**Table-top robot arm for small assembly work**

**Who needs it, and why**
- Makers of pens, instruments and small electronics, who still load fine parts by hand.
- They want a small six-axis arm that bolts to a bench and works behind a guard. It needn't sense contact.
- It ships with a holder for 0.5 mm pencil leads (0.57 mm thick, 60 mm long), which dips a lead 5 mm into two upright pencils as its acceptance task.

**Performance**
- Payload 4 kg, centred up to 80 mm in front of the tool face and 50 mm off its axis.
- Reach 605 mm from shoulder joint to wrist centre. The wrist must also come back to within 180 mm of that joint.
- Base turns through at least 300°.
- Every axis reaches at least 250°/s.
- Repeatability ±0.03 mm.
- After a power cut it holds its pose, and restarts without homing.

**Size and surroundings**
- At most 32 kg, for two people to lift.
- Foot and shoulder at most 200 mm wide. Foot at most 400 mm front to back, controller plug included.
- Dry indoor workshops, IP40.

**It must fit**
- Bench: four M10 bolts on a 148 mm square.
- Tool face: ISO 9409-1-31.5-4-M5.
- Pencils: tips 202 mm above the bench, 248 mm to each side and 238 mm in front of the base axis; tip holes 0.7 mm.
- Our servo controller: 200 V motors, 24 V brakes, one cable.
- At the forearm: ten signal lines, and 5 bar air for two double-acting grippers.

**Business**
- 1,500 a year.
- Works cost aim: €6,000 without controller.
- We are a machinery builder with our own machine shop. Assembly is by hand, with hand tools and presses. Heat treatment of large parts is bought outside.

## Design

## What 4 kg asks of each joint

I split the mass as base 8 kg, shoulder 7, upper arm 6, elbow 3.5, forearm 2.3 and wrist 1.2: 28 kg. With the arm level and the load 80 mm beyond the flange:

| Joint | Needed, holding still | Drive, rated / peak |
|---|---|---|
| J2 shoulder | 41 N m own weight + 4 × 9.81 × 0.755 = 71 N m | 87 / 204 |
| J3 elbow | 12 + 4 × 9.81 × 0.45 = 30 N m | 34 / 80 |
| J4 roll | 0.3 + 4 × 9.81 × 0.158 = 6.5 N m | 7 / 23 |
| J5 bend | the same 6.5 N m | 7.7 (limit for the mean torque) / 19 |
| J6 flange | 4 × 9.81 × 0.05 = 2 N m | 3.3 / 8.3 |

J1 has no weight to lift, but swings about 4.1 kg m². Its peak of 127 N m gives 31 rad/s², so full speed takes about 0.24 s.

The lead has (0.7 − 0.57)/2 = 0.065 mm of room round it in the pencil. That and ±0.03 mm call for strain wave reducers, which have hardly any backlash.

## Getting drives and cables through the same joints

| Question | Chosen | Loses, and why |
|---|---|---|
| Hold of J2, J3, J5 | Fork: reducer on one side, hollow trunnion on the other | One-sided arm: J1's 127 N m would twist J2's single bearing, and the cables would need a hollow reducer or a loop outside |
| J2 motor | Across the shoulder, with a belt | In line: motor 112 + reducer 52 = 164 mm. Of 200 mm, 36 remain; output wall 8, second bearing 7, cheek 6 and cable room with its cover 25 need 46 |
| J1 motor | Upright behind the axis, with a belt | On the axis: the cables must wind round the joint through 300° |
| Close working | Hollow in the upper arm's front | Plain box links: at 180 mm they lie 35° apart and clash for about 150 mm from the elbow |
| Large links | Cored gravity castings | Milled from solid: the shoulder starts as a 19 kg block for a 7 kg assembly. Pressure casting: steel cores can't leave rooms wider than their mouths |

Links of 305 and 300 mm, with a 10 mm elbow offset, give 605 mm. The last three axes meet in one point.

## Ratios from one motor speed

All motors reach 6000 rpm, or 36,000°/s.

| Joint | Motor | Belt × reducer | Speed available / rated |
|---|---|---|---|
| J1 | 400 W | 1.6 × 50 = 80 | 450 / 425°/s |
| J2 | 400 W | 1.2 × 100 = 120 | 300 / 283 |
| J3 | 200 W | 1.1 × 100 = 110 | 327 / 309 |
| J4 | 100 W | 1.6 × 50 = 80 | 450 / 425 |
| J5 | 50 W | 1.3 × 80 = 104 | 346 / 327 |
| J6 | 30 W | direct, 50 | 720 / 680 |

The reducers limit the torque, except at J6, where the motor does. At J2's peak the belt pulls 204/(100 × 0.7)/0.0172 = 170 N with a reducer efficiency of 0.7: 19 N per mm of its 9 mm width.

The reducer alone locates each forked link along its axis. The bearing opposite floats on its trunnion against a wave washer, so warm castings don't load it endways.

IP40 must keep out a 1 mm wire. Cast faces need the 1 mm that the forks leave beside each link. That gap ends at closed walls and sealed bearings, except round the J2 and J3 reducers, where plain cast holes would leave 2 and 1.5 mm. These holes are bored, to leave 0.6 mm. At J1 and J4 milled faces meet, and 1 mm would let the wire in, so they too stand 0.6 mm apart. The three heights behind each of these two gaps are held to ±0.1 mm, so neither exceeds 0.9 mm.

## Stops

J1 must turn almost a full circle past a fixed stop. A 12 mm pin at 63 mm radius meets an 8 mm tongue: (6 + 4)/63 is 9°, so contact comes at 171° each way. The tongue's steel block pushes one of two urethane bumpers.

At J2, J3 and J5 a pin in the fork runs in a track of the link. Its urethane sleeve lands first, its steel collar a degree later. At J2 the pin bears 204/0.0445 = 4.6 kN.

## Pieces and processes

| Pieces | Material | Process, and what it asks |
|---|---|---|
| Base, shoulder, upper arm, elbow, elbow tube, forearm, wrist | A356 | Gravity die casting with sand cores. Openings hold the cores; seats get 1.5 mm to mill. T6 is done outside before machining, so that quenching can't move finished bores |
| Side covers, saddle cover, elbow cap | PC-ABS | Injection moulding, with draft |
| Cell holder | ABS | Injection moulding, without slides |
| Motor plates | S235; 6061 at J2, to carry heat to the casting | Laser-cut and tapped; slots tension the belts |
| Connector panel; bottom and fork plates; hatch | S235; DC01; 5052 | Laser-cut |
| Belt guard; air bracket | Acetal; 6061 | Laser-cut |
| J2 and J3 adapters, trunnions, input shafts, stop pins of J2, J3 and J5 | C45 | Turned |
| J1 stop block | C45 | Milled |
| Cable sleeves; J6 adapter | Acetal; 6061 | Turned |
| Tool flange, lead holder | Stainless 303 | Turned |
| Tool plate; lead nose and tip | 6061; 11SMnPb30 | Milled; turned |
| Encoder board | FR4 | Circuit board |

The cost aim decides for castings over solid stock, and for flat laser-cut plates under the motors. J2 and J3 use the same design of input shaft. Motors, reducers, bearings, belts, valves and connectors are bought; motors and reducer housings are made to our drawing, as stock servos are too long.

## Wires, air and memory

The harness climbs through the J1 axis, then through the trunnions of J2 and J3, the hollow J4 reducer and the J5 trunnion. Acetal sleeves line these ways, with bores of 25, 39, 26, 13.2 and 17.6 mm. The harness is tied on both sides of each joint that it crosses, and lies loose in a braid between.

It parts at plug pairs under the arm's cable cover and the fork cover. Air crosses J4 through a rotary joint on the axis, so its hose doesn't twist. It feeds two 5/2 valves on the forearm.

Spring-applied brakes hold all six axes. Three lithium cells behind a hatch in the upper arm keep the turn counts.

## Assembly and service

The J2 and J3 reducers are built on the bench as cartridges with adapter, shaft and seal. The order is:

1. J1 reducer, stop and motor into the base.
2. Shoulder, its harness, the J2 motor and the saddle cover.
3. Upper arm between the cheeks, then cartridge, trunnion and stop pin.
4. Elbow in the same way; the tube with its finished J4 drive; the forearm.
5. Wrist, J5 drive, and the J6 drive from the front.
6. Cells, connector panel, zero settings, covers and tool.

Side covers open the belts of J2, J3 and J5 and the plug pairs. The J1 belt rings the harness, and is changed over its unplugged near end.

## Check against the brief

| Target | Verdict |
|---|---|
| 4 kg at 80 and 50 mm | Met in holding torque; J4 is closest, 6.5 of 7 N m: the load takes 6.2, and the wrist's 1.2 kg would have to lie 68 mm off the roll axis to use up the rest. Missed in the upper arm's fatigue strength when folded backwards: 100 MPa against about 90. Endurance of the castings to be tested |
| Reach 605 mm | Met: 605 mm |
| Back to 180 mm | Met: 156 mm at any roll of the forearm |
| Base turn 300° | Met: 340° |
| 250°/s | Met: J2 is slowest, 283°/s |
| ±0.03 mm | To be tested |
| Power cut | Restart met by the backup cells: at its lead's full 1 mA, each one's 2700 mAh last 2,700 h. Holding to be tested: the J2 brake needs 71/120 = 0.6 N m |
| 32 kg | Met: 28 kg |
| Foot and shoulder 200 mm, depth 400 mm | Met: 181, 173 and 347 mm |
| IP40 | Met: cover seams are 0.3 mm, and the turning gaps that lead inside are 0.6 mm, at most 0.6 + 3 × 0.1 = 0.9 mm, which keeps out a 1 mm wire |
| Bench, tool face, controller | Met: four 11 mm holes on a 148 mm square; four M5 on a 31.5 mm circle, with a 20 mm recess and a 5 mm pin hole; 200 V motors and 24 V brakes on one plug |
| Pencils | Position within reach: the wrist centre is at most √(317² + 66²) = 324 mm from the shoulder joint. Insertion not shown: in its 0.6 mm guide, 3.5 mm long, the lead's point can lean 0.015 + 12.5 × 0.03/3.5 = 0.12 mm aside, and has 0.065 mm of room. The lead tip needs a longer, closer guide; then insertion is to be tested |
| Ten lines, 5 bar air | Lines and ports provided; air flow to be tested |
| €6,000 at 1,500 a year | Not costed. Near-shape castings, laser-cut plates and the shared shaft serve it; quotes for drives, castings and tooling at that volume must come in before release |

The model still lacks the thicker castings that are named below, and the lead tip's better guide.

Weak spots, which stay open until what is named with each is done:

- The upper arm's hatch corners see an estimated 86 MPa at work, and 100 when folded backwards, against a fatigue limit of about 90. The shoulder's front leg sees about 80. Both castings must be thickened there before release, to a safe fatigue margin and within the 4 kg of weight left. How thick, and with what corner radii, has to be worked out with new stress sums for both castings, as a stiffer rim also draws more load. The first arm needs an endurance run.
- The J2, J3 and J5 stops hold the drives' peak torque, at which their pins press the castings with 165 MPa at most against a yield of about 200, but can't absorb a crash at full speed. The controller must prevent that. As a fault of its own can cause one, the arm mustn't run above slow teaching speed until the guard stands clear of arm, tool and load at full stretch, and can hold a 4 kg load thrown at full speed. The guard belongs to the user's bench, and the handbook gives its measures. It must clear 605 + 70 = 675 mm from the shoulder joint to the tool face, and the tool and load beyond. With all axes at top speed, J1 gives the load's centre 5.9 m/s, J2, J3 and J5 together 7.4 m/s square to that, and J4 and J6 another 1.0: √(5.9² + 7.4²) + 1.0 = 10.5 m/s. So the guard must hold 4 × 10.5²/2 = 220 J. The controller stays locked at teaching speed until the installer has confirmed both.
- Whether a J1 bumper survives such a crash is to be tested; it is renewed afterwards.
- Beyond 152° the elbow folds only with the forearm's roll near 0°, 90° or 180°. At any other roll the controller must stop J3 there.
- With the lead tool turned toward the forearm, its stud and nut meet the valves at about 111° of J5's 120°. A lower J5 limit has to be set for this tool.

design.py (build123d, millimetres) builds the pieces and their assembly, and ends with product, the parts list, where each made piece names the folder of its shop programs. Its other words: bodies: what moves as one, the first standing still; joins: how the copies of a body hold; joints: a tree, each at 0 in the pose drawn; couples: gears, screws, belts and cables; order: each copy with the way it comes from, and how far; show: about six seconds of the product at work; stands: false if it is held, hung or bolted down; mounted: what a wall, door or bench holds; yearly: how many are made in a year; spec: the ratings, loads, sizes and flows of such a product; drives: what moves each axis; tools: tool points with their payload; harnesses: wires and cables with their ends, holds and runs, cut to length; tolerances: datums, sizes and fits that matter, by piece. Part 1 of 5:

FILE: design.py
"""Six-axis table-top arm, 4 kg payload, 605 mm reach, with a holder that dips a lead into the tips of two pencils.

Each link is drawn upright in a frame of its own: z along the link, x along the bending axes, -y its front.
The drives lie on the -x side, the harness on the +x side.
The arm senses no contact, and its links can pinch: it works bolted down, behind a guard.
"""

import math
from collections import defaultdict
from functools import cache
from typing import NamedTuple

from build123d import *


# ---------------------------------------------------------------- axes
SHOULDER_HEIGHT, ARM_LENGTH, ELBOW_OFFSET, FOREARM_LENGTH, WRIST_LENGTH = 345, 305, 10, 300, 70
POSE = {"J1": 0, "J2": -15, "J3": 119, "J4": 0, "J5": 76, "J6": 0}  # degrees from the arm stretched upright
LIMITS = {"J1": (-170, 170), "J2": (-120, 120), "J3": (-125, 155), "J4": (-270, 270), "J5": (-120, 120), "J6": (-360, 360)}
OVERTRAVEL = {"J2": 1, "J3": 0.5, "J5": 1}  # degrees from a limit to its stop's buffer; steel lands one degree further on
J2_CLEAR = 124  # degrees each way to which the saddle clears the arm
J2_AT, J3_AT, J4_AT = (0, SHOULDER_HEIGHT), (0, ARM_LENGTH), (0, ELBOW_OFFSET)

# ---------------------------------------------------------------- skins
# Rows: z, half width, depth to the front, depth to the back, corner radius, crown of the sides and of the faces (degrees).
SHOULDER_ROWS = ((176, 85, 85, 85, 85, 28, 28), (200, 85.5, 85, 85, 75, 28, 28), (226, 86, 83.5, 83.5, 60, 25, 26), (280, 86, 55, 55, 26, 19, 16),
                 (315, 86, 59, 59, 19, 17, 7), (345, 86, 64, 64, 18, 16, 5))
ARM_ROWS = ((0, 54, 60, 60, 7, 3, 2), (20, 54, 57, 58.5, 7, 3, 2), (74, 54, 46, 52, 10, 3, 2), (101, 63.5, 44, 48.7, 13, 4, 2),
            (132, 73, 44.5, 47, 13, 5, 3), (220, 73, 47, 47.5, 14, 6, 3), (305, 73, 49, 49, 14, 6, 3))
ELBOW_ROWS = ((0, 45, 48, 48, 7, 3, 3), (56, 45, 47, 49, 10, 3, 3), (110, 45, 43, 51, 13, 4, 4), (168, 45, 32.5, 53, 14, 5, 5))
FOREARM_ROWS = ((-139, 44.5, 43, 43, 14, 5, 5), (-90, 51, 42.5, 42.5, 13, 8, 4), (0, 51, 41.5, 41.5, 12, 8, 3))
WRIST_ROWS = ((0, 27, 41, 41, 4, 3, 4), (20, 27, 36.5, 36.5, 9, 4, 5), (50, 27, 29.5, 29.5, 22, 6, 6))

# ---------------------------------------------------------------- shop sizes
STOCK = 1.5  # cast on to each machined face
PRINT = 12  # how far a core runs on outside its casting
LEAD_IN = 0.5
EDGE_BREAK = 0.3  # also on the castings' milled edges that a hand meets, where it is not drawn
FIT = 0.04  # play of a pilot, taken off the shaft
CLOSE = 0.02  # the same where it centres a gear or a bearing, H7/h6
TIGHT, TAIL_TIGHT = 0.01, 0.008  # interference of a bearing ring, m5 on a shaft, and of the thin 688's
DRIVEN = 0.02  # a hole under the size of the m6 pin that is driven into it
DOWEL_FLOAT = 0.3  # each way, in the slot of a dowel that only clocks its piece
SEAM = 0.3
WIRE_GAP = 0.6  # where a gap beside a turning piece leads inside: it keeps out a 1 mm wire; at J1 and J4 the heights of casting, reducer and casting behind it are each held to 0.1 either way
DRAFT = 1.5
COVER_WALL = 2
PITCH = {2.5: 0.45, 3: 0.5, 4: 0.7, 5: 0.8, 6: 1, 8: 1.25}
CLEARANCE = {2.5: 2.9, 3: 3.4, 4: 4.5, 5: 5.5, 6: 6.6, 8: 9, 10: 11}
HEAD = {2.5: 4.5, 3: 5.5, 4: 7, 5: 8.5, 6: 10, 8: 13}
KEY = {2.5: 2, 3: 2.5, 4: 3, 5: 4, 6: 5, 8: 6}
WASHER_THICK = 1
WELL_D, WELL_BORE, WELL_FLOOR, BOSS_D = 10, 6.4, 2.5, 9  # a cover's sunk screw and the boss under it
TIE_BAR, TIE_BRIDGE, TIE_SPAN = 8, 5.5, 17  # two cast bars, and the bridge between them to which the harness is tied

# ---------------------------------------------------------------- base
FOOT, FOOT_HEIGHT, FOOT_CORNER, FOOT_PITCH, FOOT_SEAT = 180, 16, 16, 148, 15
FOOT_BLEND = 5
FOOT_LAND_D, FOOT_LAND_PITCH = 40, 160  # the bolts' machined lands, which run out over the corners
FOOT_DOWELS = ((-80, -54), (80, -54))
BASE_R, BASE_HEIGHT, BASE_WALL = 85, 181.4, 9  # its rim ends WIRE_GAP under the shoulder
BOX_HALF, BOX_BACK, BOX_HEIGHT = 54, 112, 160
DECK_UNDER, DECK_TOP = 135, 143  # carries the J1 reducer
BOTTOM_SEAT, BOTTOM_D, BOTTOM_PCD = 3.5, 170, 158
PANEL_SIZE, PANEL_Z, PANEL_THICK = (94, 130), 81, 4
MAIN_SOCKET_AT, USER_INLET_AT, AIR_INLET_AT, EARTH_AT = (-20, 64), (20, 100), (-28, 113), (20, 38)
J1_MOTOR_AT, J1_PLATE_TOP, J1_PLATE_SCREWS = (16, 66), 120, ((-24, 72), (-33, 48), (54, 24))
# The shoulder's pin meets the tongue of a steel block at 171 degrees, and drives the block into one of two urethane bumpers, over which the pin passes.
J1_STOP_R, J1_STOP_PIN, J1_STOP_SEAT, J1_STOP_BOSS = 63, (12, 36), 28, 26
J1_BUMPER, J1_BUMPER_R, J1_BUMPER_ANGLE, J1_ABUTMENT = (30, 18, 14), 65, 58, 20
J1_TONGUE, J1_BLOCK_HEIGHT, J1_BLOCK_SIDES = 8, 22.5, (56, 74)
BASE_TIE_AT = (-24, 12, 41)
TOOTHED_WASHER, EARTH_NUT, EARTH_LUG = 0.6, 3.2, 0.8  # on the earth stud
SHEET = 1.5

# ---------------------------------------------------------------- shoulder
SHOULDER_FOOT, SHOULDER_WALL, NECK_D, NECK_FOOT, SHOULDER_FLOOR = 182, 5, 150, 168, 177
CHEEK_IN, CHEEK_FLOOR, CHEEK_SPLIT = 55, 61, 65
CHEEK_COVER_END = {-1: 198, 1: 262}
SADDLE_TOP, SADDLE_WALL, SADDLE_FILLET, SADDLE_LIP = 254, 2, 20, 267
SADDLE_FRONT, SADDLE_BACK, SADDLE_SIDES, SADDLE_TONGUE = -53.5, 44, (-30, 30), 37
SADDLE_COVE = 16  # the cover's seat sweeps round the cheeks' front roots, and leaves their fillets whole
SADDLE_WINDOW = ((-40, -36), (30, -36, 8), (48, -24, 8), (48, 28, 8), (-40, 28))  # under the cover, for the J2 motor's case as it goes in
SADDLE_SCREWS = ((-30, -45), (30, -45), (-30, 38), (30, 38))
RAMP_ROWS = ((60, 48.5, 46.6, 53.6), (140, 81.5, 43.6, 48.4))  # along the dipped arm, half width, depth to its front and to its back
MOTOR_WAY, MOTOR_WAY_TOP = (-41, 21), 259.5  # the J2 motor goes in under the belt cheek, between its two legs
HAUNCH = 14  # behind the motor's face the front leg reaches over the cut corner of the motor's case, at 45 degrees
LINTEL = (246, 290)  # between these heights the cheek has its full thickness, round the way's corners and from leg to leg
J2_MOTOR_AT, J2_MOTOR_FACE, MOTOR_WALL = (-10, 219.5), -54, 9  # its plate bridges the way, and gives the motor's heat to both legs
J2_PLATE_SCREWS = ((-46.5, 223), (-46.5, 235), (28, 207), (28, 235))
J2_PLATE_SEATS = ((-53.5, -30, 216.5, 242), (10, 38, 199.5, 244))  # from and to in y and z
SHOULDER_TIE_AT, CHEEK_TIE_AT = (24, 46), (6, 284)
SHOULDER_PAD_X, SHOULDER_PAD_AT = 87, (0, 196)
ZERO_LUG = (20, 4, 22)  # the pointed lug over J1's stop pin: across at its foot and at its tip, and its height
PAD_SIZE, PAD_PITCH = (44, 20), 26  # the user's oval mounting pads, two M4 each

# ---------------------------------------------------------------- upper arm
ARM_WALL, TINE_IN, TINE_FLOOR, TINE_SPLIT = 4.5, 46, 51, 55
TINE_COVER_END = {-1: 97, 1: 165}
CROTCH = ((-75, 90), (-46, 90), (-46, 128, 60), (10, 209.5, 14), (30, 210, 20), (75, 187), (75, 370), (-75, 370))
CROTCH_INSIDE = ((-75, 96), (-41.5, 96), (-41.5, 127, 60), (12.5, 205.5, 10), (29, 205.5, 16), (75, 182), (75, 370), (-75, 370))
SCOOP, SCOOP_HALF, SCOOP_FILLET, SCOOP_WALL = ((-57, 76), (-30.3, 139.6, 40), (-4.6, 179.8, 120), (21, 225)), 45.7, 14, 4  # takes the folded forearm
J3_MOTOR_AT, J3_PLATE_SCREWS = (10, 130.5), ((-28, 110), (-28, 126), (28, 174))
ARM_TIE_AT, TINE_TIE_AT = (24, -22, 54), (0, 218)
HATCH_SIZE, HATCH_WINDOW, HATCH_PITCH, HATCH_AT, HATCH_TILT = (78, 106), (66, 92), (68, 96), (0, 50.7, 61), 6.7
HATCH_THICK, HATCH_CORNER, HATCH_RELIEF = 2, 1, 4.5  # its corners are milled down, that far round the screws
ARM_PAD_Y, ARM_PAD_Z = 48, 131

# ---------------------------------------------------------------- battery bay, from the middle of the hatch's seat
CELL_D, CELL_LENGTH, CELL_FOOT = 17, 50, -27.8  # ER17500
CELLS = ((4.5, -11.5), (23.8, -11.5), (23.8, -28.5))  # up the arm, and depth
TRAY_HALF, TRAY_WALL, TRAY_RIM, TRAY_LEDGE, TRAY_DRAFT = 29, 2, -2, -20, 0.6
TRAY_FILLET, TRAY_FLANGE_HALF, TRAY_EAR_HALF, TRAY_EAR_ROOT = TRAY_WALL / 2, 25, 3.5, -6.5
TRAY_SHUT_OFF = 3  # the lean of the edges along which the mould's halves shut on each other
CLIP_WIDTH, CLIP_SLOT, CLIP_BARB = 5, 2, 0.5  # a sprung finger in the wall for each cell: its tip, the slots at its root, its barb
CLIP_WAY, CLIP_WAY_AT = 8.6, CELL_D / 2 + 0.5  # the slots' reach across the wall, and its middle
TRAY_SCREWS, BOARD_SCREWS = ((-19, 39), (19, 39)), ((-26.5, -13), (26.5, -13))
BOARD_SIZE, BOARD_V, BOARD_THICK = (62, 18), -16.5, 1.6

# ---------------------------------------------------------------- elbow
ELBOW_WALL, ELBOW_SPLIT, TUBE_END, CAP_SEAT = 4, 56, 164.4, -42  # the tube ends WIRE_GAP before the forearm
CAP_SCREWS, ELBOW_TIE_AT = ((-32, 0), (32, 0)), (11, 26, -16)
TUBE_SCREWS, TUBE_DOWELS, TUBE_LUG = ((-35, -20), (35, -20), (-35, 39), (35, 39)), ((35.5, 30), (-35.5, -29)), 14
DOWEL_LUG = 7  # the tube's lug steps down to this height at the locating dowel, so that it freezes with the wall
TUBE_MOUTH, KEY_HOLE = 73, 8  # in its end wall, for the reducer and for the tube screws
BULKHEAD = (129, 136)  # carries the J4 reducer
J4_MOTOR_AT, J4_PLATE_TOP, J4_PLATE_SCREWS = (9, -17), 109, ((-20, -22), (33, 12))
GUARD_THICK, GUARD_WAY, GUARD_SCREWS = 3, 24, ((-18, -8), (22, 10))  # keeps the harness off the J4 belt
AIR_BRACKET_TOP, AIR_BRACKET_THICK, AIR_JOINT_D, AIR_JOINT_LENGTH = 68, 8, 10, 22.5  # the rotary air joint on the J4 axis
FITTING_STUD, FITTING_BORE, AIR_ELBOW_MOUTH = 3.5, 1.8, (12, 6)  # M5; where the hose leaves the elbow behind it

# ---------------------------------------------------------------- forearm, from the wrist centre
FOREARM_END, FOREARM_WALL, FOREARM_FLOOR, FORK_ROOT = -135, 3.5, -136, -55
FORK_IN, FORK_RELIEF, FORK_FLOOR, FORK_SPLIT, FORK_COVER_END = 28, 31, 34.5, 38, -131
J5_MOTOR_AT, J5_PLATE_SCREWS = (-12, -80.5), ((15, -93), (15, -68))
FOREARM_TIE_AT, TIE_HORN, FORK_TIE_AT = (22, 22, -113), 10.5, (24, -30)
FOREARM_TOP, USER_SOCKET_AT, VALVE_AT = 41, (13, -116), (0, -80)
SOCKET_PITCH, VALVE_PITCH = 24, (40, 24)
VALVE_INLET, VALVE_HALF = (-8, -14), 12  # across, and under the port plate, in the end that faces the elbow
FORK_PLATE_SIZE, FORK_PLATE_PITCH = (53, 63), (24, 55)

# ---------------------------------------------------------------- wrist and tool
WRIST_WALL, WRIST_NOSE, J5_OUTPUT = 3.5, 46, -18.5
J6_MOTOR_FACE, J6_ADAPTER, J6_ADAPTER_FLOOR = 33.5, 6, 3.5
J5_D, J5_FLANGE_D, J5_PCD, J5_OUT_D, J5_OUT_PCD = 55, 70, 63, 34, 25  # flat size 14 unit
J6_FLANGE_D, J6_FLANGE_PCD, J6_FLANGE_THICK, J6_FLANGE_GRIP, J6_FLANGE_BEVEL = 60, 53, 9.5, 4, (2.5, 4)
J6_SPIGOT_D, J6_SPIGOT, J6_CUP_D = 36, 2, 28.5  # the rigid ring's own spigot centres the motor's adapter
J6_START = J6_MOTOR_FACE + J6_ADAPTER - J6_SPIGOT
FLANGE_D, FLANGE_PCD, FLANGE_RECESS, FLANGE_PIN, FLANGE_THICK = 40, 31.5, 20, 5, 8  # ISO 9409-1-31.5-4-M5
FLANGE_SCREW_ANGLES, FLANGE_GRIP = (166, 194, 256, 284, 346, 14), 3.5
TOOL_PLATE, TOOL_OFFSET, TOOL_PILOT = 6, 40, 3
HOLDER_D, HOLDER_LENGTH, HOLDER_STUD, NOSE_D, NOSE_LENGTH, NOSE_STUD, TIP_LENGTH, TIP_STUD = 16, 40, 13, 8, 40, 9, 16, 6
LEAD_D, LEAD_LENGTH, LEAD_OUT = 0.57, 60, 12  # ISO 9177-2, sold as 0.5
LEAD_BORE, LEAD_GUIDE, RETAINER_D, RETAINER_LENGTH = 0.6, 4, 2, 3
STAND_AT, STAND_HEIGHT, PENCIL_LENGTH = (248, -238), 155, 47


# ---------------------------------------------------------------- drives
class Motor(NamedTuple):
    watts: int
    square: float
    stator: float
    brake: float
    encoder: float
    pilot: float
    pcd: float
    screw: float
    shaft: float
    shaft_length: float
    shoulder: float  # from the flange to the collar against which the pulley or cam is pushed
    plate: float
    amps: float
    grams: int


class HollowUnit(NamedTuple):
    """Hat-type strain wave unit; heights count from the face that its ring stands on."""
    d: float
    pcd: float
    screw: float
    count: int
    ring: float
    pilot: float
    pilot_length: float
    hub: float
    hub_pcd: float
    height: float
    shaft: float
    bore: float
    shaft_end: float


class CupUnit(NamedTuple):
    """Cup-type strain wave unit; lengths count from its input face."""
    d: float
    length: float
    pcd: float
    screw: float
    count: int
    out_d: float
    out_pcd: float
    out_screw: float
    floor: float


class Hub(NamedTuple):
    """The wall at x that a reducer's output is bolted to, and the spigot that centres it there."""
    x: float
    web: float
    face: float
    spigot: float
    pcd: float
    screw: float
    angles: tuple | int


class Stop(NamedTuple):
    """A stepped pin in the fork, whose end runs in a track of the link: first its urethane buffer meets the track's end, then its steel collar."""
    d: float
    collar: float
    buffer: float
    nose: float
    buffer_length: float
    radius: float
    angle: float
    tip_x: float
    head_x: float


class Pivot(NamedTuple):
    """Hollow trunnion with its ball bearing and the stop beside it; x counts from the middle of the arm."""
    journal: float
    outside: float
    pilot: float
    bore: float
    flange: float
    pcd: float
    screw: float
    seat_x: float
    bearing_x: float
    fork_x: float
    stop: Stop


class Pulley(NamedTuple):
    pitch: float
    teeth: int
    bore: float
    belt: float
    flanged: bool

    @property
    def width(self):
        return self.belt + 2

    @property
    def name(self):
        return f"Pulley {self.teeth}-{self.pitch}GT" + " narrow" * (self.belt < 3 * self.pitch)


# The motors are built to this arm's drawing: their frames' usual flanges and windings, with a 16 to 26 mm pancake brake and a flat encoder,
# which makes them shorter than stock servos. They are rated at 3000 rpm and reach 6000.
# The reducers are catalogue gear sets, in housings that their maker turns and drills to this arm's drawing.
# The sets of J2, J3, J5 and J6 are 34, 29, 11 and 19.5 mm long.
MOTOR_400 = Motor(400, 60, 66, 26, 20, 50, 70, 4, 14, 22.5, 11.5, 6, 2.8, 1700)
MOTOR_400_SHORT = MOTOR_400._replace(shaft_length=16, shoulder=5, plate=4)  # ends with its pulley, so that the belt passes under the deck
MOTOR_200 = Motor(200, 60, 46, 26, 20, 50, 70, 4, 14, 12.5, 4.5, 4, 1.5, 1300)
MOTOR_100 = Motor(100, 40, 50, 20, 14, 30, 46, 3, 8, 18, 8, 3, 0.9, 560)
MOTOR_50 = Motor(50, 40, 42, 20, 14, 30, 46, 3, 8, 12, 4, 3, 0.6, 460)
MOTOR_30 = Motor(30, 28, 40, 16, 12, 20, 33, 2.5, 5, 15, J6_START - J6_MOTOR_FACE, J6_ADAPTER_FLOOR, 0.5, 230)
AIR_SPACER = J4_PLATE_TOP - MOTOR_100.plate - GUARD_THICK - AIR_BRACKET_TOP
SOCKET_BLOCK, SOCKET_PLACES = 26, (9, -4.5)  # across the encoder: the 6.9 mm power socket and the 16 mm signal socket
LEAD_OUTLET = (0, 15.2, -58)  # where the wrist motor's own leads leave its tail
J1_UNIT = HollowUnit(110, 102, 4, 12, 20, 90, 8, 85, 77, 27, 38, 29, -22)
J4_UNIT = HollowUnit(70, 64, 3, 8, 14, 54, 7, 50, 44, 22, 20, 16, -22)
HUB_DOWEL = {J1_UNIT: 14, J4_UNIT: 10}  # its length: half is driven into the link, and half stands in a slot of the output
J2_UNIT = CupUnit(86, 52, 76, 4, 10, 64, 42, 8, 13)
J3_UNIT = CupUnit(70, 42, 62, 3, 10, 52, 32, 5, 8)
J6_UNIT = CupUnit(46, WRIST_LENGTH - FLANGE_THICK - J6_START, 41, 2.5, 4, 36, 30, 3, 5)
# At the drives' peak torque the stops bear 4.6, 2.4 and 0.7 kN: the buffers up to 19 MPa, the collars the rest at under 50 MPa.
# The pins then press the edges of their seats with 165, 95 and 55 MPa at most; the castings are sent out for T6 before machining, and yield at about 200.
J2_PIVOT = Pivot(50, 65, 66, 42, 86, 77, 4, CHEEK_FLOOR, 46.5, CHEEK_IN, Stop(16, 13.5, 15, 10, 11, 44.5, 90, 38, 70))
J3_PIVOT = Pivot(35, 47, 48, 29, 68, 59, 3, TINE_FLOOR, 37.5, TINE_IN, Stop(12, 9.8, 11, 7, 9, 33, 90, 32, 62))
J5_PIVOT = Pivot(25, 37, 38, 20, 54, 47, 3, FORK_FLOOR, 19.5, FORK_IN, Stop(10, 8, 9, 6, 6, 29, 270, 18, FORK_SPLIT))
PIVOT_WIDTH, PIVOT_PILOT, PIVOT_FLANGE = 7, 4, 3
PIVOT_FLOAT = 1.5  # the reducer alone locates a link along its axis; a wave washer fills this gap behind the support bearing
WAVE_WASHERS = {J2_PIVOT: (0.6, 4), J3_PIVOT: (0.5, 3), J5_PIVOT: (0.35, 3)}  # strip and number of waves
STOP_HEAD, BUFFER_GRIP, TRACK_PLAY, TRACK_BACK = 2, 0.3, 0.5, 3
STOP_FLANK, STOP_WALL, STOP_BEVEL = 7.5, 3.5, 9  # the boss beside a stop pin, where the load bears, beyond it, and its corners under the cover
J2_ADAPTER_PCD, J3_ADAPTER_PCD, ADAPTER_SCREW, ADAPTER_DOWEL = 97, 79, 4, 5
ADAPTER_FLANGE, ADAPTER_REACH, ADAPTER_SPIGOT, ADAPTER_DEPTH, ADAPTER_HUB = 4, 6.5, 11.5, 16, 32
ADAPTER_GRIP = {J2_UNIT: ADAPTER_FLANGE, J3_UNIT: ADAPTER_FLANGE - 1}  # under the flange screws, whose threads then fill the fork's wall
J2_INPUT, J3_INPUT = (ADAPTER_REACH - ADAPTER_FLANGE - floor for floor in (CHEEK_FLOOR, TINE_FLOOR))
J2_HUB = Hub(J2_INPUT + J2_UNIT.length, 8, J2_UNIT.out_d, 26, J2_UNIT.out_pcd, J2_UNIT.out_screw, 8)
J3_HUB = Hub(J3_INPUT + J3_UNIT.length, 5, J3_UNIT.out_d, 20, J3_UNIT.out_pcd, J3_UNIT.out_screw, 8)
J5_HUB = Hub(J5_OUTPUT, 3.5, J5_OUT_D, 16, J5_OUT_PCD, 3, (-28, 0, 28, 152, 180, 208))  # its screws stand beside the J6 motor
ADAPTER_SCREW_ANGLES = (-45, -15, 15, 45, 75, 105, 135, 165, 195, 225)  # none under the belt
COVER_SCREW_ANGLES = (0, 60, 120, 180)
INPUT_D, INPUT_BEARING, INPUT_WIDTH, INPUT_COLLAR = 10, 26, 8, 13  # a 6000 in the adapter, next to the pulley
INPUT_END, TAIL_BEARING, TAIL_WIDTH, TAIL_START = 8, 16, 5, 35  # a 688, which floats in the reducer's output, beyond the wave generator
CIRCLIP, SHAFT_GROOVE_D, BORE_CIRCLIP, BORE_GROOVE_D, CIRCLIP_PLAY, SEAL_WIDTH = 1, 9.6, 1.2, 27.2, 0.1, 5  # DIN 471 10, DIN 472 26
CAM_WIDTH, CAM_HUB = 9.5, 15
CAM_KEY, CAM_KEY_LENGTH, KEY_SEAT, KEY_WAY = 3, 12, 1.8, 1.4  # DIN 6885 A, and its depths in shaft and hub; 54 MPa at the peak of J2
# At the joints' peak torque the belts of J2 and J3 pull 170 and 73 N: 19 and 12 N for each mm of their width.
PULLEYS = {"J1": (Pulley(3, 40, 14, 9, False), Pulley(3, 64, 38, 9, True)), "J2": (Pulley(3, 30, 14, 9, False), Pulley(3, 36, 10, 9, True)),
           "J3": (Pulley(3, 30, 14, 6, False), Pulley(3, 33, 10, 6, True)), "J4": (Pulley(2, 30, 8, 6, True), Pulley(2, 48, 20, 6, False)),
           "J5": (Pulley(2, 30, 8, 6, True), Pulley(2, 39, 8, 6, False))}
BELT_BACK, FLAT, PULLEY_GAP = {3: 1.3, 2: 0.8}, 0.5, 0.5
SLEEVE_SIZES = {"J1": (28, 25, 60), "J2": (J2_PIVOT.bore, 39, 18), "J3": (J3_PIVOT.bore, 26, 17), "J4": (15.5, 13.2, 53), "J5": (J5_PIVOT.bore, 17.6, 18)}  # seat, bore, length
SLEEVE_LIP, SLEEVE_SEAT = 1.5, 6


# ================================================================ faces, outlines and machined features
class Side(NamedTuple):
    """A face to work from: u and v lie in it, up points away from the metal."""
    origin: Vector
    u: Vector
    v: Vector
    up: Vector

    def at(self, u=0, v=0, w=0):
        return self.origin + self.u * u + self.v * v + self.up * w

    def raised(self, w):
        return self._replace(origin=self.at(w=w))

    def place(self, u=0, v=0, w=0):
        return Plane(self.at(u, v, w), x_dir=self.u, z_dir=self.up).location


def at_x(x=0, way=1):
    return Side(Vector(x, 0, 0), Vector(0, 1, 0), Vector(0, 0, 1), Vector(way, 0, 0))


def at_y(y=0, way=1):
    return Side(Vector(0, y, 0), Vector(1, 0, 0), Vector(0, 0, 1), Vector(0, way, 0))


def at_z(z=0, way=1):
    return Side(Vector(0, 0, z), Vector(1, 0, 0), Vector(0, 1, 0), Vector(0, 0, way))


def polar(r, angle, centre=(0, 0)):
    return centre[0] + r * math.cos(math.radians(angle)), centre[1] + r * math.sin(math.radians(angle))


def ring(pcd, angles, centre=(0, 0), first=0):
    """A bolt circle, by its angles or by their number."""
    return [polar(pcd / 2, a, centre) for a in ([first + 360 * k / angles for k in range(angles)] if isinstance(angles, int) else angles)]


def span(u0, u1, v0, v1, r=0):
    return [(u0, v0, r), (u1, v0, r), (u1, v1, r), (u0, v1, r)]


def oblong(size, r=0, centre=(0, 0)):
    return span(centre[0] - size[0] / 2, centre[0] + size[0] / 2, centre[1] - size[1] / 2, centre[1] + size[1] / 2, r)


def octagon(across, cut, centre=(0, 0)):
    a, b = across / 2, across / 2 - cut
    return [(centre[0] + u, centre[1] + v) for u, v in ((a, -b), (a, b), (b, a), (-b, a), (-a, b), (-a, -b), (-b, -a), (b, -a))]


def motor_case(motor, gap=0, centre=(0, 0)):
    """Square, with the corners cut away for the screws."""
    return octagon(motor.square + 2 * gap, motor.square - (motor.pcd - HEAD[motor.screw] - 0.6) / math.sqrt(2) + 0.6 * gap, centre)


def grid(pitch, centre=(0, 0)):
    return [c[:2] for c in oblong(pitch, 0, centre)]


def pair(pitch, centre=(0, 0)):
    return [(centre[0] + way * pitch / 2, centre[1]) for way in (-1, 1)]


def outline(side, corners, w=0):
    """A closed wire through corners (u, v) or (u, v, radius)."""
    points, bends = [side.at(*c[:2], w) for c in corners], []
    for k, (here, corner) in enumerate(zip(points, corners)):
        r = corner[2] if len(corner) > 2 else 0
        back, on = (points[k - 1] - here).normalized(), (points[(k + 1) % len(points)] - here).normalized()
        half = math.radians(back.get_angle(on)) / 2
        bends.append((here + back * (r / math.tan(half)), here + (back + on).normalized() * (r / math.sin(half) - r), here + on * (r / math.tan(half))) if r else (here,))
    edges = []
    for bend, following in zip(bends, bends[1:] + bends[:1]):
        if len(bend) > 1:
            edges.append(Edge.make_three_point_arc(*bend))
        if (following[0] - bend[-1]).length > 1e-6:
            edges.append(Edge.make_line(bend[-1], following[0]))
    return Wire(edges)


def prism(side, corners, w0, w1):
    return Solid.extrude(Face(outline(side, corners, w0)), side.up * (w1 - w0))


def drafted(side, size, r, centre, w0, w1, angle=DRAFT):
    """An oblong of that size at w0, which narrows toward w1."""
    less = abs(w1 - w0) * math.tan(math.radians(angle))
    return Solid.make_loft([outline(side, oblong(size, r, centre), w0), outline(side, oblong([s - 2 * less for s in size], r and r - less, centre), w1)], ruled=True)


def rod(side, d, w0, w1, centre=(0, 0)):
    return Solid.make_cylinder(d / 2, abs(w1 - w0), Plane(side.at(*centre, min(w0, w1)), x_dir=side.u + side.v * 0.1, z_dir=side.up))


def cone(side, d0, d1, w0, w1, centre=(0, 0)):
    return Solid.make_cone(d0 / 2, d1 / 2, w1 - w0, Plane(side.at(*centre, w0), x_dir=side.u + side.v * 0.1, z_dir=side.up))


def block(x0, x1, y0, y1, z0, z1):
    return prism(at_z(), span(x0, x1, y0, y1), z0, z1)


def flatted(d, z0, z1):
    """A shaft end, or its bore, with a flat toward +x."""
    return rod(at_z(), d, z0, z1).cut(block(d / 2 - FLAT, d, -d, d, z0, z1))


def stepped(steps, way=1, edge=0.3):
    """Half section (r, z) of steps (diameter, from, to), with each outer edge broken; way is -1 in a bore."""
    points = []
    for k, (d, z0, z1) in enumerate(steps):
        r = d / 2
        before, after = (way * (d - steps[j][0]) > 0 if 0 <= j < len(steps) else True for j in (k - 1, k + 1))
        points += [(r - way * edge, z0), (r, z0 + edge)] if before else [(r, z0)]
        points += [(r, z1 - edge), (r - way * edge, z1)] if after else [(r, z1)]
    return points


def turned(outer, inner=()):
    """The section of a turned piece, to revolve about z."""
    return Face(outline(at_y(), [*outer, *(inner[::-1] or [(0, outer[-1][1]), (0, outer[0][1])])]))


class Pocket(NamedTuple):
    """A milled floor at side, cleared to rise above it. With a land, the middle is cored and only a rim that wide is cut."""
    name: str
    side: Side
    corners: list
    rise: float = 2 * STOCK
    land: float = 0

    def solids(self):
        return [prism(self.side, self.corners, 0, self.rise)]


class Bore(NamedTuple):
    """A round seat, sunk depth below side. One that fits is fine-bored, with a lead-in or, if in_line, through the fork's other bore."""
    name: str
    side: Side
    centre: tuple
    d: float
    depth: float
    land: float = 0
    fits: bool = False
    in_line: bool = False

    def solids(self):
        lead = LeadIn(*self[:4]).solids() if self.fits and not self.in_line else []
        return [rod(self.side, self.d, -self.depth, 0, self.centre), *lead]


class LeadIn(NamedTuple):
    """The chamfer at the far mouth of a bore that is cut from the other side."""
    name: str
    side: Side
    centre: tuple
    d: float

    def solids(self):
        return [cone(self.side, self.d - LEAD_IN, self.d + 4 * LEAD_IN, -1.5 * LEAD_IN, LEAD_IN, self.centre)]


class Holes(NamedTuple):
    """Holes from side: drill, flat (a counterbore), ream or tap. above: metal that stands over the side."""
    name: str
    side: Side
    points: list
    d: float
    depth: float
    kind: str = "tap"
    above: float = 0

    def solids(self):
        tap_drill = [rod(self.side, self.d - PITCH[self.d], -self.depth - 2 * PITCH[self.d], -1, p) for p in self.points] if self.kind == "tap" else []
        return [rod(self.side, self.d, -self.depth, self.above, p) for p in self.points] + tap_drill


class DowelSlot(NamedTuple):
    """A close fit on a dowel's flanks. It points at the pilot or dowel that centres the piece, so that their distance may scatter."""
    name: str
    side: Side
    centre: tuple
    toward: tuple
    dowel: float
    depth: float

    @property
    def width(self):
        return self.dowel + CLOSE

    def floor(self):
        along = (self.side.at(*self.toward) - self.side.at(*self.centre)).normalized()
        return Side(self.side.at(*self.centre, -self.depth), along, self.side.up.cross(along), self.side.up)

    def solids(self):
        return [prism(self.floor(), oblong((self.width + 2 * DOWEL_FLOAT, self.width), self.width / 2), 0, self.depth)]


class Track(NamedTuple):
    """An arc that is milled with its floor at side, such as that in which a stop pin runs. walled: its sides are cut all the way up."""
    name: str
    side: Side
    radius: float
    angles: tuple
    width: float
    rise: float
    walled: bool = False

    def ends(self):
        return [polar(self.radius, a) for a in self.angles]

    def solids(self):
        (a, b), half = self.angles, self.width / 2
        arcs = [[polar(self.radius + way * half, t) for t in (a, (a + b) / 2, b)] for way in (1, -1)]
        arcs += [[polar(half, t + way * turn, end) for turn in (0, 90, 180)] for t, way, end in zip((a, b), (-1, 1), self.ends())]
        return [Solid.extrude(Face(Wire([Edge.make_three_point_arc(*(self.side.at(*p) for p in arc)) for arc in arcs])), self.side.up * self.rise)]


def spot_face(name, side, centre, d, land=0, rise=2 * STOCK):
    return Bore(name, side.raised(rise), centre, d, rise, land)


def removed(cuts):
    return [solid for cut in cuts for solid in cut.solids()]


class Casting(NamedTuple):
    """As cast: the outer body, less the cored room and the openings through which the core is held."""
    outer: Solid
    room: Solid
    openings: list


def machined(casting, cuts):
    with BuildPart() as part:
        add(casting.outer)
        add([casting.room, *casting.openings], mode=Mode.SUBTRACT, clean=False)
        add(removed(cuts), mode=Mode.SUBTRACT)
    return part.part


# ================================================================ skins
def half_section(z, wide, deep, corner, side_crown, face_crown, way):
    """Five tangent bows from one side, over the back (way 1) or the front, to the other."""
    s, f = math.radians(side_crown), math.radians(face_crown)
    cx = (wide - corner - math.tan(s / 2) * (deep - corner)) / (1 - math.tan(s / 2) * math.tan(f / 2))
    cy = deep - corner - math.tan(f / 2) * cx
    right = [(wide, 0, 0), *((*polar(corner, a, (cx, cy)), a) for a in (side_crown, 90 - face_crown))]
    marks = [(Vector(way * x, way * y, z), Vector(polar(way, a + 90)), a) for x, y, a in right + [(-x, y, 180 - a) for x, y, a in right[::-1]]]
    handles = [(q - p).length / 3 / math.cos(math.radians(b - a) / 4) ** 2 for (p, _, a), (q, _, b) in zip(marks, marks[1:])]
    return [Edge.make_bezier(p, p + out * h, q - on * h, q) for (p, out, _), (q, on, _), h in zip(marks, marks[1:], handles)]


class Skin(NamedTuple):
    """A link's outside: a loft through its rows, closed where it has a joint by turning the last section about that joint."""
    rows: tuple
    round_start: bool
    round_end: bool

    def slope(self, k, i):
        rates = [(b[i] - a[i]) / (b[0] - a[0]) for a, b in zip(self.rows, self.rows[1:])]
        before, after = [rates[0] * (not self.round_start), *rates, rates[-1] * (not self.round_end)][k:k + 2]
        return 2 * before * after / (before + after) if before * after > 0 else 0

    def row(self, z):
        k = min(sum(r[0] <= z for r in self.rows), len(self.rows) - 1) - 1
        a, b = self.rows[k:k + 2]
        h = b[0] - a[0]
        t = (z - a[0]) / h
        return [(1 - t) ** 2 * ((1 + 2 * t) * a[i] + t * h * self.slope(k, i)) + t * t * ((3 - 2 * t) * b[i] + (t - 1) * h * self.slope(k + 1, i)) for i in range(1, 7)]

    @cache
    def body(self, wall=0):
        z0, z1, halves = self.rows[0][0], self.rows[-1][0], []
        count = max(round((z1 - z0) / 16), 6)
        for z in (z0 + (z1 - z0) * k / count for k in range(count + 1)):
            wide, front, back, corner, *crowns = self.row(z)
            halves.append([half_section(z, wide - wall, deep - wall, max(corner - wall, 2), *crowns, way) for deep, way in ((back, 1), (front, -1))])
        faces = [f for f in Solid.make_loft([Wire(back + front) for back, front in halves]).faces() if f.geom_type != GeomType.PLANE]
        for (back, front), z, rounded, turn in ((halves[0], z0, self.round_start, -1), (halves[-1], z1, self.round_end, 1)):
            faces += [Face.revolve(e, 180, Axis((0, 0, z), (turn, 0, 0))) for e in back] if rounded else [Face(Wire(back + front))]
        return Solid(Shell(faces)).fix()


SHOULDER_SKIN = Skin(SHOULDER_ROWS, False, True)
ARM_SKIN = Skin(ARM_ROWS, True, True)
ELBOW_SKIN = Skin(ELBOW_ROWS, True, False)
FOREARM_SKIN = Skin(FOREARM_ROWS, False, True)
WRIST_SKIN = Skin(WRIST_ROWS, True, False)
X, Y, Z = at_x(), at_y(), at_z()
LEFT, RIGHT, UP, DOWN, BACK, FRONT = (-1, 0, 0), (1, 0, 0), (0, 0, 1), (0, 0, -1), (0, 1, 0), (0, -1, 0)
HATCH = Side(Vector(HATCH_AT), Vector(-1, 0, 0), Vector(0, *polar(1, 90 + HATCH_TILT)), Vector(0, *polar(1, HATCH_TILT)))


# ================================================================ screw patterns shared by mating pieces
J1_OUTPUT, J4_OUTPUT = DECK_TOP + J1_UNIT.height, BULKHEAD[1] + J4_UNIT.height - FOREARM_LENGTH
FOOT_BOLTS = grid((FOOT_PITCH, FOOT_PITCH))  # the four M10 anchor bolts come with the bench and are left out
BOTTOM_SCREWS = ring(BOTTOM_PCD, (40, 140, 205, 270, 335))
PANEL_SCREWS = grid((PANEL_SIZE[0] - 10, PANEL_SIZE[1] - 10), (0, PANEL_Z))
CHEEK_RIM_SCREWS = {-1: pair(99, (0, 212)) + pair(70, (0, 282)), 1: pair(70, (0, 282))}
CHEEK_TOP_SCREWS = ring(J2_ADAPTER_PCD, COVER_SCREW_ANGLES, J2_AT)
TINE_RIM_SCREWS = {-1: [(-38, 146), *pair(79.5, (0, 200))], 1: pair(77.5, (0, 176)) + pair(79.5, (0, 240))}
TINE_TOP_SCREWS = ring(J3_ADAPTER_PCD, COVER_SCREW_ANGLES, J3_AT)
FORK_RIM_SCREWS = pair(64, (0, -123)) + pair(68, (0, -50))
FORK_TOP_SCREWS = ring(J5_PCD, (30, 150))
J5_SCREWS = ring(J5_PCD, (-45, 0, 60, 90, 120, 180, 225))
FLANGE_SCREWS = ring(J6_UNIT.out_pcd, FLANGE_SCREW_ANGLES)


def sleeve_screws(d, centre=(0, 0)):
    return pair(d + 10, centre)


def stop_track(pivot, joint):
    """The pin's buffer meets its round ends just past the joint's limits."""
    stop = pivot.stop
    more, floor = OVERTRAVEL[joint] - math.degrees((stop.d - stop.buffer) / 2 / stop.radius), stop.tip_x - TRACK_PLAY
    return Track("stop track", at_x(floor), stop.radius, (stop.angle - LIMITS[joint][1] - more, stop.angle - LIMITS[joint][0] + more), stop.d, pivot.fork_x - floor, True)


def track_boss(pivot, joint, to_wall=0):
    """The metal that is cast round and behind the track, and on outward by to_wall."""
    track = stop_track(pivot, joint)
    return track._replace(side=track.side.raised(-TRACK_BACK), radius=track.radius + to_wall / 2, angles=(track.angles[0] - 5, track.angles[1] + 5),
                          width=track.width + 8 + to_wall, rise=track.rise + TRACK_BACK).solids()[0]


def track_core(pivot, joint):
    """The track as cast, and the print that it shares with the bearing's seat."""
    track = stop_track(pivot, joint)
    cored = track._replace(side=track.side.raised(STOCK), width=track.width - 2 * STOCK).solids()[0]
    return cored.fuse(rod(X, 2 * track.radius + track.width, pivot.fork_x, pivot.fork_x + PRINT - 2))


def stop_boss_span(pivot):
    """Half the width of the fork's boss round the stop pin, and its two ends from the joint's axis."""
    return pivot.stop.d / 2 + STOP_FLANK, pivot.pilot / 2 + 0.8, pivot.stop.radius + pivot.stop.d / 2 + STOP_WALL


def stop_boss(pivot, centre):
    """Its far corners are round, to clear the cover."""
    (half, near, far), way = stop_boss_span(pivot), math.copysign(1, 180 - pivot.stop.angle)
    half, near, far = half + STOCK, centre[1] + way * (near - STOCK), centre[1] + way * (far + STOCK)
    return prism(X, [(-half, near, 2), (half, near, 2), (half, far, half - 1), (-half, far, half - 1)], pivot.seat_x, pivot.stop.head_x + STOCK)


def bearing_cuts(pivot, joint):
    """In the link that swings: the seat of the support bearing, the way to the output's screws and the stop track."""
    return [Bore("bearing seat", at_x(pivot.bearing_x + PIVOT_WIDTH + LEAD_IN), (0, 0), pivot.outside - TIGHT, PIVOT_WIDTH + LEAD_IN, 5, True),
            Bore("bearing shoulder", at_x(pivot.bearing_x), (0, 0), pivot.outside - 4, 4, 2), stop_track(pivot, joint)]


def trunnion_cuts(pivot, centre):
    """In the fork: the trunnion's seat, which is flat toward the stop pin, and the pin's."""
    seat, stop, half, (boss, near, far) = at_x(pivot.seat_x), pivot.stop, pivot.flange / 2 + 0.5, stop_boss_span(pivot)
    way, head = math.copysign(1, 180 - stop.angle), at_x(stop.head_x)
    flat, round_end = centre[1] + way * near, centre[1] - way * half
    return [Pocket("trunnion seat", seat, [(-half, round_end, half), (half, round_end, half), (half, flat, stop.d - 2), (-half, flat, stop.d - 2)], stop.head_x + 2 - pivot.seat_x, 13),
            Bore("trunnion bore", seat, centre, pivot.pilot, 8, 2, True, in_line=True), Holes("trunnion screws", seat, ring(pivot.pcd, 4, centre, 45), pivot.screw, 8),
            Pocket("stop pin seat", head, oblong((2 * boss + 10, far - near + 10), 8, polar((near + far) / 2, stop.angle, centre))),
            Holes("stop pin", head, [polar(stop.radius, stop.angle, centre)], stop.d, stop.head_x - pivot.fork_x + 1, "ream")]


def output_cuts(hub):
    """The spigot's bore is cut through the bearing's seat and in one clamping with it, so that the two are in line."""
    face, back = at_x(hub.x, -1), at_x(hub.x + hub.web)
    return [spot_face("output screw seat", back, (0, 0), hub.pcd + HEAD[hub.screw] + 2), Bore("output pilot", back, (0, 0), hub.spigot, hub.web + STOCK + 0.5, 2, True),
            spot_face("output face", face, (0, 0), hub.face + 1), LeadIn("output pilot", face, (0, 0), hub.spigot),
            Holes("output screws", face, ring(hub.pcd, hub.angles), CLEARANCE[hub.screw], hub.web + 2, "drill")]


def output_hub(hub):
    return [rod(X, hub.face + 8, hub.x - STOCK, hub.x + hub.web), rod(X, hub.pcd + HEAD[hub.screw] + 1, hub.x, hub.x + hub.web + STOCK)]


def output_core(hub):
    return rod(X, hub.spigot - 2 * STOCK, hub.x - 8, hub.x + hub.web + 5)


def reducer_way(unit, fork_x):
    """In the link that swings: the hole in its side, bored closely round the reducer's housing."""
    return Bore("way round the reducer", at_x(-fork_x, -1), (0, 0), unit.d + 2 * WIRE_GAP, 14)


def hub_dowel(unit):
    """Midway between two of a hollow unit's output screws, and of their size."""
    return polar(unit.hub_pcd / 2, 180 / unit.count)


def hub_seat_cuts(unit, output, floor):
    """In the link that a hollow unit carries: the face under the screws' heads and the sleeve's flange, and the hole that the dowel is driven into."""
    return [spot_face("hub screw seat", at_z(floor), (0, 0), unit.hub),
            Holes("hub dowel", at_z(output, -1), [hub_dowel(unit)], unit.screw - DRIVEN, floor - output + STOCK + 0.5, "ream")]


def adapter_cuts(unit, pcd, x, centre):
    seat = at_x(-x, -1)
    return [spot_face("adapter seat", seat, centre, pcd + HEAD[ADAPTER_SCREW] + 3.5, 13, 5), Bore("reducer bore", seat, centre, unit.d, 7, 2, True),
            Holes("adapter screws", seat, ring(pcd, ADAPTER_SCREW_ANGLES, centre), ADAPTER_SCREW, 8), Holes("adapter dowel", seat, ring(pcd, [270], centre), ADAPTER_DOWEL, 7, "ream")]


def pad_cuts(side, centre, depth=7):
    """The threads are blind, so that neither dust nor a long screw gets in."""
    return [Pocket("user pad", side, oblong(PAD_SIZE, PAD_SIZE[1] / 2, centre)), Holes("user pad threads", side, pair(PAD_PITCH, centre), 4, depth)]


def tie_bridge(at, along, across, reach):
    """Two bars that reach across from the walls, and the bridge between them: a tie cannot leave it."""
    start, way = Vector(at), Vector(across)
    back = Vector(along).cross(way)  # the bars lie a little back, clear of the bundle
    bars = [Solid.make_cylinder(TIE_BAR / 2, reach[1] - reach[0], Plane(start + Vector(along) * far + way * reach[0] + back, z_dir=way)) for far in (0, TIE_SPAN)]
    return [*bars, Solid.make_cylinder(TIE_BRIDGE / 2, TIE_SPAN, Plane(start, z_dir=along))]


def tie_mount_cuts(floor, at):
    return [Holes("tie mount screw", at_x(floor + STOCK), [at], 3, 4.5)]


def cover_seat(way, x, end, top, half, land):
    return Pocket("cover seat", at_x(way * x, way), [(-half, end - SEAM, 10), (half, end - SEAM, 10), (half, top + half, half), (-half, top + half, half)], 24, land)


def cover_seats(pivot, x, ends, top, half, land):
    """Both sides of a fork. On the cable side the cutter goes round the stop pin's boss."""
    side, (boss, near, far) = at_x(x), stop_boss_span(pivot)
    fields = [(-half, half, ends[1] - SEAM, top + near), (-half, -boss, top, top + half + 12), (boss, half, top, top + half + 12), (-40, 40, top + far, top + far + 21)]
    bevels = [Side(side.at(way * (boss - STOP_BEVEL / 2), top + far - STOP_BEVEL / 2), *(Vector(0, *polar(1, a - 45 * way)) for a in (0, 90)), side.up) for way in (-1, 1)]
    return [cover_seat(-1, x, ends[-1], top, half, land), *(Pocket("cover seat", side, span(*field, 10), 24, land) for field in fields),
            *(Pocket("cover seat, corner of the stop boss", bevel, span(-18, 18, 0, 22, 10), 24) for bevel in bevels)]


def cover_opening(way, x, end, top, half):
    return prism(at_x(way * x, way), span(-half, half, end - SEAM + STOCK, top + half), STOCK, 22 + PRINT)


# ================================================================ base
def by_bumper(way, along, outward):
    """A point of the deck, from the middle of the J1 bumper on that side; along counts away from the stop block."""
    x, y = polar(along, J1_BUMPER_ANGLE - 90, polar(J1_BUMPER_R + outward, J1_BUMPER_ANGLE))
    return way * x, y


def abutment(way):
    near, far = J1_BUMPER[0] / 2, J1_BUMPER[0] / 2 + J1_ABUTMENT
    return prism(Z, [by_bumper(way, *p) for p in ((near, -9), (near, 16), (far, 9), (far, -16))], DECK_TOP, DECK_TOP + STOCK + J1_BUMPER[2])


@cache
def cast_base():
    taper = math.tan(math.radians(1))
    with BuildPart() as outer:
        root = BASE_R + (BASE_HEIGHT - FOOT_HEIGHT) * taper
        revolve(turned([(root + FOOT_BLEND, 0), (root + FOOT_BLEND, FOOT_HEIGHT - 0.1), (root, FOOT_HEIGHT - 0.1, FOOT_BLEND), (BASE_R, BASE_HEIGHT + STOCK)]), Axis.Z)
        add(drafted(Z, (FOOT + 1, FOOT + 1), FOOT_CORNER, (0, 0), -STOCK, BASE_HEIGHT + PRINT), mode=Mode.INTERSECT)
        add(drafted(Z, (FOOT + 1, FOOT + 1), FOOT_CORNER, (0, 0), -STOCK, FOOT_HEIGHT))
        box = drafted(Z, (2 * (BOX_HALF + BOX_HEIGHT * taper), 80), 9, (0, BOX_BACK + 4 - 40), -STOCK, BOX_HEIGHT, 1)
        add(box.fillet(5, box.edges().group_by(Axis.Z)[-1]))
    inner, rim, half, back = BASE_R - BASE_WALL, NECK_D / 2 + 3.5, BOX_HALF - 5, BOX_BACK - 6
    with BuildPart() as room:
        add(prism(Z, span(-half, half, 40, back, 5), FOOT_HEIGHT - 3, BOX_HEIGHT - 6))
        add(rod(Z, 2 * BASE_R, DECK_UNDER, BASE_HEIGHT), mode=Mode.SUBTRACT)
        revolve(turned([(inner - 3, -PRINT), (inner - 3, FOOT_HEIGHT - 3), (inner + 3, FOOT_HEIGHT - 3, 3), (inner + 1, DECK_UNDER, 4)]), Axis.Z)
        add(prism(Z, span(-half + 1, half - 1, 40, back - 3, 5), -PRINT, FOOT_HEIGHT))
        add([rod(Z, 12, J1_PLATE_TOP - STOCK, DECK_TOP, p) for p in J1_PLATE_SCREWS], mode=Mode.SUBTRACT)
        add(tie_bridge(BASE_TIE_AT, BACK, RIGHT, (-60, 6)), mode=Mode.SUBTRACT)
        revolve(turned([(J1_UNIT.pilot / 2 - STOCK, DECK_UNDER - 1), (J1_UNIT.pilot / 2 - STOCK, DECK_TOP + STOCK), (rim, DECK_TOP + STOCK, 3), (rim, BASE_HEIGHT + PRINT)]), Axis.Z)
        add([abutment(way) for way in (-1, 1)], mode=Mode.SUBTRACT)
    return Casting(outer.part, room.part, [prism(Y, oblong((PANEL_SIZE[0] - 18, PANEL_SIZE[1] - 20), 6, (0, PANEL_Z)), back - 1, BOX_BACK + PRINT)])

def base_cuts():
    under, seat, deck, back = at_z(0, -1), at_z(BOTTOM_SEAT, -1), at_z(DECK_TOP), at_y(BOX_BACK)
    return [Pocket("mounting face", under, span(-FOOT / 2 - 3, FOOT / 2 + 3, -FOOT / 2 - 3, BOX_BACK + 6, 12), 5, 66),
            Bore("bottom plate seat", under, (0, 0), BOTTOM_D, BOTTOM_SEAT, 14), Pocket("bottom plate seat, rear", seat, span(-52, 52, 40, BOX_BACK - 4, 6), 4, 10),
            Holes("motor plate bosses", at_z(J1_PLATE_TOP - 2 * STOCK, -1), J1_PLATE_SCREWS, 16, 2 * STOCK, "flat"),
            Holes("bottom plate screws", seat, BOTTOM_SCREWS, 3, 6), Holes("mounting bolts", under, FOOT_BOLTS, CLEARANCE[10], FOOT_HEIGHT + 1, "drill"),
            Holes("locating holes", under, FOOT_DOWELS, 6, FOOT_HEIGHT + 1, "ream", STOCK),
            spot_face("top rim", at_z(BASE_HEIGHT), (0, 0), 2 * BASE_R + 8, 12), spot_face("deck", deck, (0, 0), J1_UNIT.d + 4, 15),
            Bore("reducer pilot", deck, (0, 0), J1_UNIT.pilot, DECK_TOP - DECK_UNDER + 1, 2, True),
            Holes("reducer screws", deck, ring(J1_UNIT.pcd, J1_UNIT.count, first=10), J1_UNIT.screw, 12),
            Holes("motor plate screws", at_z(J1_PLATE_TOP, -1), J1_PLATE_SCREWS, 5, 10),
            Holes("bolt seats", at_z(FOOT_HEIGHT), grid((FOOT_LAND_PITCH, FOOT_LAND_PITCH)), FOOT_LAND_D, FOOT_HEIGHT - FOOT_SEAT, "flat"),
            Pocket("panel seat", back, span(-BOX_HALF - 6, BOX_HALF + 6, -6, BOX_HEIGHT + 4, 10), 5, 36), Holes("panel screws", back, PANEL_SCREWS, 4, 8)]


def make_base():
    return machined(cast_base(), base_cuts())


# ================================================================ shoulder
def saddle_ramp(way, grown=0):
    """The saddle falls away and widens to the front (way 1) and the back, so that the arm can dip."""
    sections = [outline(at_z(z), [(-half - grown, 0), (half + grown, 0), *((side * (half + grown), -way * (depths[way < 0] + grown), SADDLE_FILLET + grown) for side in (1, -1))])
                for z, half, *depths in RAMP_ROWS]
    return Pos(Z=SHOULDER_HEIGHT) * Rot(X=way * J2_CLEAR) * Solid.make_loft(sections, ruled=True)


def saddle_plan(gap=0, beyond=0):
    wide, tongue, front, back = CHEEK_IN - SEAM + gap, SADDLE_TONGUE + gap, SADDLE_SIDES[0] - gap, SADDLE_SIDES[1] + gap
    right = [(tongue, SADDLE_FRONT - gap - beyond, 3), (tongue, front, SADDLE_COVE), (wide, front), (wide, back), (tongue, back, 3), (tongue, SADDLE_BACK + gap + beyond, 3)]
    return right + [(-c[0], *c[1:]) for c in right[::-1]]


def saddle_trough(grown, floor=0):
    """The room between the cheeks."""
    half, low = CHEEK_IN + grown, SADDLE_TOP - (floor or grown)
    return prism(Y, [(-half, 425), *((way * half, low, SADDLE_FILLET + grown) for way in (-1, 1)), (half, 425)], -100, 100)


@cache
def cast_shoulder():
    with BuildPart() as outer:
        add(SHOULDER_SKIN.body())
        add(rod(Z, NECK_D, NECK_FOOT - 2 * STOCK, SHOULDER_FOOT))
        add(prism(X, oblong((PAD_SIZE[0] - 4, PAD_SIZE[1] - 4), 8, SHOULDER_PAD_AT), BASE_R - 4, SHOULDER_PAD_X + STOCK))
        add(cone(Z, *ZERO_LUG[:2], SHOULDER_FOOT - 2, SHOULDER_FOOT + ZERO_LUG[2], (0, 3 - BASE_R)))
    with BuildPart() as room:
        add(SHOULDER_SKIN.body(SHOULDER_WALL))
        pad, floor = J1_UNIT.hub / 2 - 0.4, SHOULDER_FLOOR - 0.5
        dish = turned([(pad, SHOULDER_FLOOR + STOCK), (pad, floor), (NECK_D / 2 - 5, floor, 3), (NECK_D / 2 - 5, SHOULDER_FOOT + 4), (100, SHOULDER_FOOT + 4), (100, NECK_FOOT)])
        revolve(dish, Axis.Z, mode=Mode.SUBTRACT)
        behind = J2_MOTOR_FACE + MOTOR_WALL
        legs = [block(-CHEEK_SPLIT - 2, behind, -90, MOTOR_WAY[0], NECK_FOOT, 275), block(J2_MOTOR_FACE - STOCK, behind, MOTOR_WAY[1], 90, NECK_FOOT, SADDLE_LIP),
                prism(X, [(90, SHOULDER_FOOT), (47, SHOULDER_FOOT), (47, LINTEL[0], 8), (MOTOR_WAY[0], LINTEL[0]), (MOTOR_WAY[0], SHOULDER_FOOT),
                          (-90, SHOULDER_FOOT), (-90, LINTEL[1]), (90, LINTEL[1])], -CHEEK_SPLIT - 2, -CHEEK_IN)]
        walls = [saddle_trough(CHEEK_FLOOR + STOCK - CHEEK_IN, 6.5), *(saddle_ramp(way, SHOULDER_WALL) & block(-CHEEK_FLOOR, CHEEK_FLOOR, -99, 99, 0, SADDLE_LIP) for way in (-1, 1)),
                 *legs, rod(Z, TIE_BAR, NECK_FOOT, SADDLE_TOP, SHOULDER_TIE_AT), stop_boss(J2_PIVOT, J2_AT),
                 prism(Z, span(-J1_STOP_BOSS / 2, J1_STOP_BOSS / 2, -100, J1_STOP_BOSS / 2 - J1_STOP_R, J1_STOP_BOSS / 2), NECK_FOOT, NECK_FOOT + J1_STOP_SEAT + 3),
                 *(rod(X, BOSS_D, BASE_R - 11, BASE_R, p) for p in pair(PAD_PITCH, SHOULDER_PAD_AT))]
        bosses = [rod(at_x(0, way), BOSS_D, CHEEK_IN + 1, CHEEK_SPLIT + 2, p) for way in (-1, 1) for p in CHEEK_RIM_SCREWS[way] + CHEEK_TOP_SCREWS * (way > 0)]
        bosses += [prism(X, oblong((2 * BOSS_D, BOSS_D - 1), 0, (y + math.copysign(BOSS_D, y), z)), CHEEK_IN + 1, CHEEK_SPLIT + 2) for y, z in CHEEK_RIM_SCREWS[1]]  # webs to the rim
        add(walls + bosses, mode=Mode.SUBTRACT)
    underside = rod(Z, 2 * BASE_R + PRINT, NECK_FOOT - PRINT, SHOULDER_FOOT - STOCK).cut(rod(Z, NECK_D - 1, NECK_FOOT - STOCK, SHOULDER_FOOT))
    cover_room = prism(Z, saddle_plan(SEAM, 15), SADDLE_TOP - 5, SADDLE_TOP + SADDLE_FILLET + 2) & saddle_trough(SADDLE_WALL)
    (front, back), low = MOTOR_WAY, SADDLE_TOP - 14
    jambs = [(front, low), (back, low), (back, MOTOR_WAY_TOP, 8)]
    flange_way = prism(X, [*jambs, (front, MOTOR_WAY_TOP, 8)], -CHEEK_SPLIT - 2, J2_MOTOR_FACE)
    haunch_way = prism(X, [*jambs, (front + HAUNCH, MOTOR_WAY_TOP, 10), (front, MOTOR_WAY_TOP - HAUNCH, 8)], J2_MOTOR_FACE, -35)
    y0, y1, z0, z1 = J2_PLATE_SEATS[0]
    ear_room = prism(X, span(y0 + STOCK, y1, z0 + STOCK, z1 - STOCK, 4), -CHEEK_SPLIT - 3, J2_MOTOR_FACE - STOCK)
    corner_way = prism(Z, span(-72.5, -60, front, 0, 3), SHOULDER_FOOT + 4, CHEEK_COVER_END[-1] + 3)
    case_way = prism(Z, SADDLE_WINDOW, low, SADDLE_LIP)
    return Casting(outer.part, room.part, [
        saddle_trough(0), saddle_ramp(-1), saddle_ramp(1), underside, cover_room, flange_way, haunch_way, ear_room, corner_way, case_way,
        rod(Z, 8, NECK_FOOT - 5, NECK_FOOT + J1_STOP_SEAT + 5, (0, -J1_STOP_R)),
        rod(Z, J1_UNIT.hub + 1, SADDLE_TOP - 12, SADDLE_TOP), rod(Z, SLEEVE_SIZES["J1"][0] - 2 * STOCK, NECK_FOOT - 5, SHOULDER_FOOT),
        rod(X, J2_UNIT.d - 2 * STOCK, -CHEEK_SPLIT, 0, J2_AT), rod(X, J2_PIVOT.pilot - 2 * STOCK, 0, CHEEK_SPLIT, J2_AT),
        *(cover_opening(way, CHEEK_SPLIT, CHEEK_COVER_END[way], SHOULDER_HEIGHT, 72).cut(stop_boss(J2_PIVOT, J2_AT)) for way in (-1, 1))])
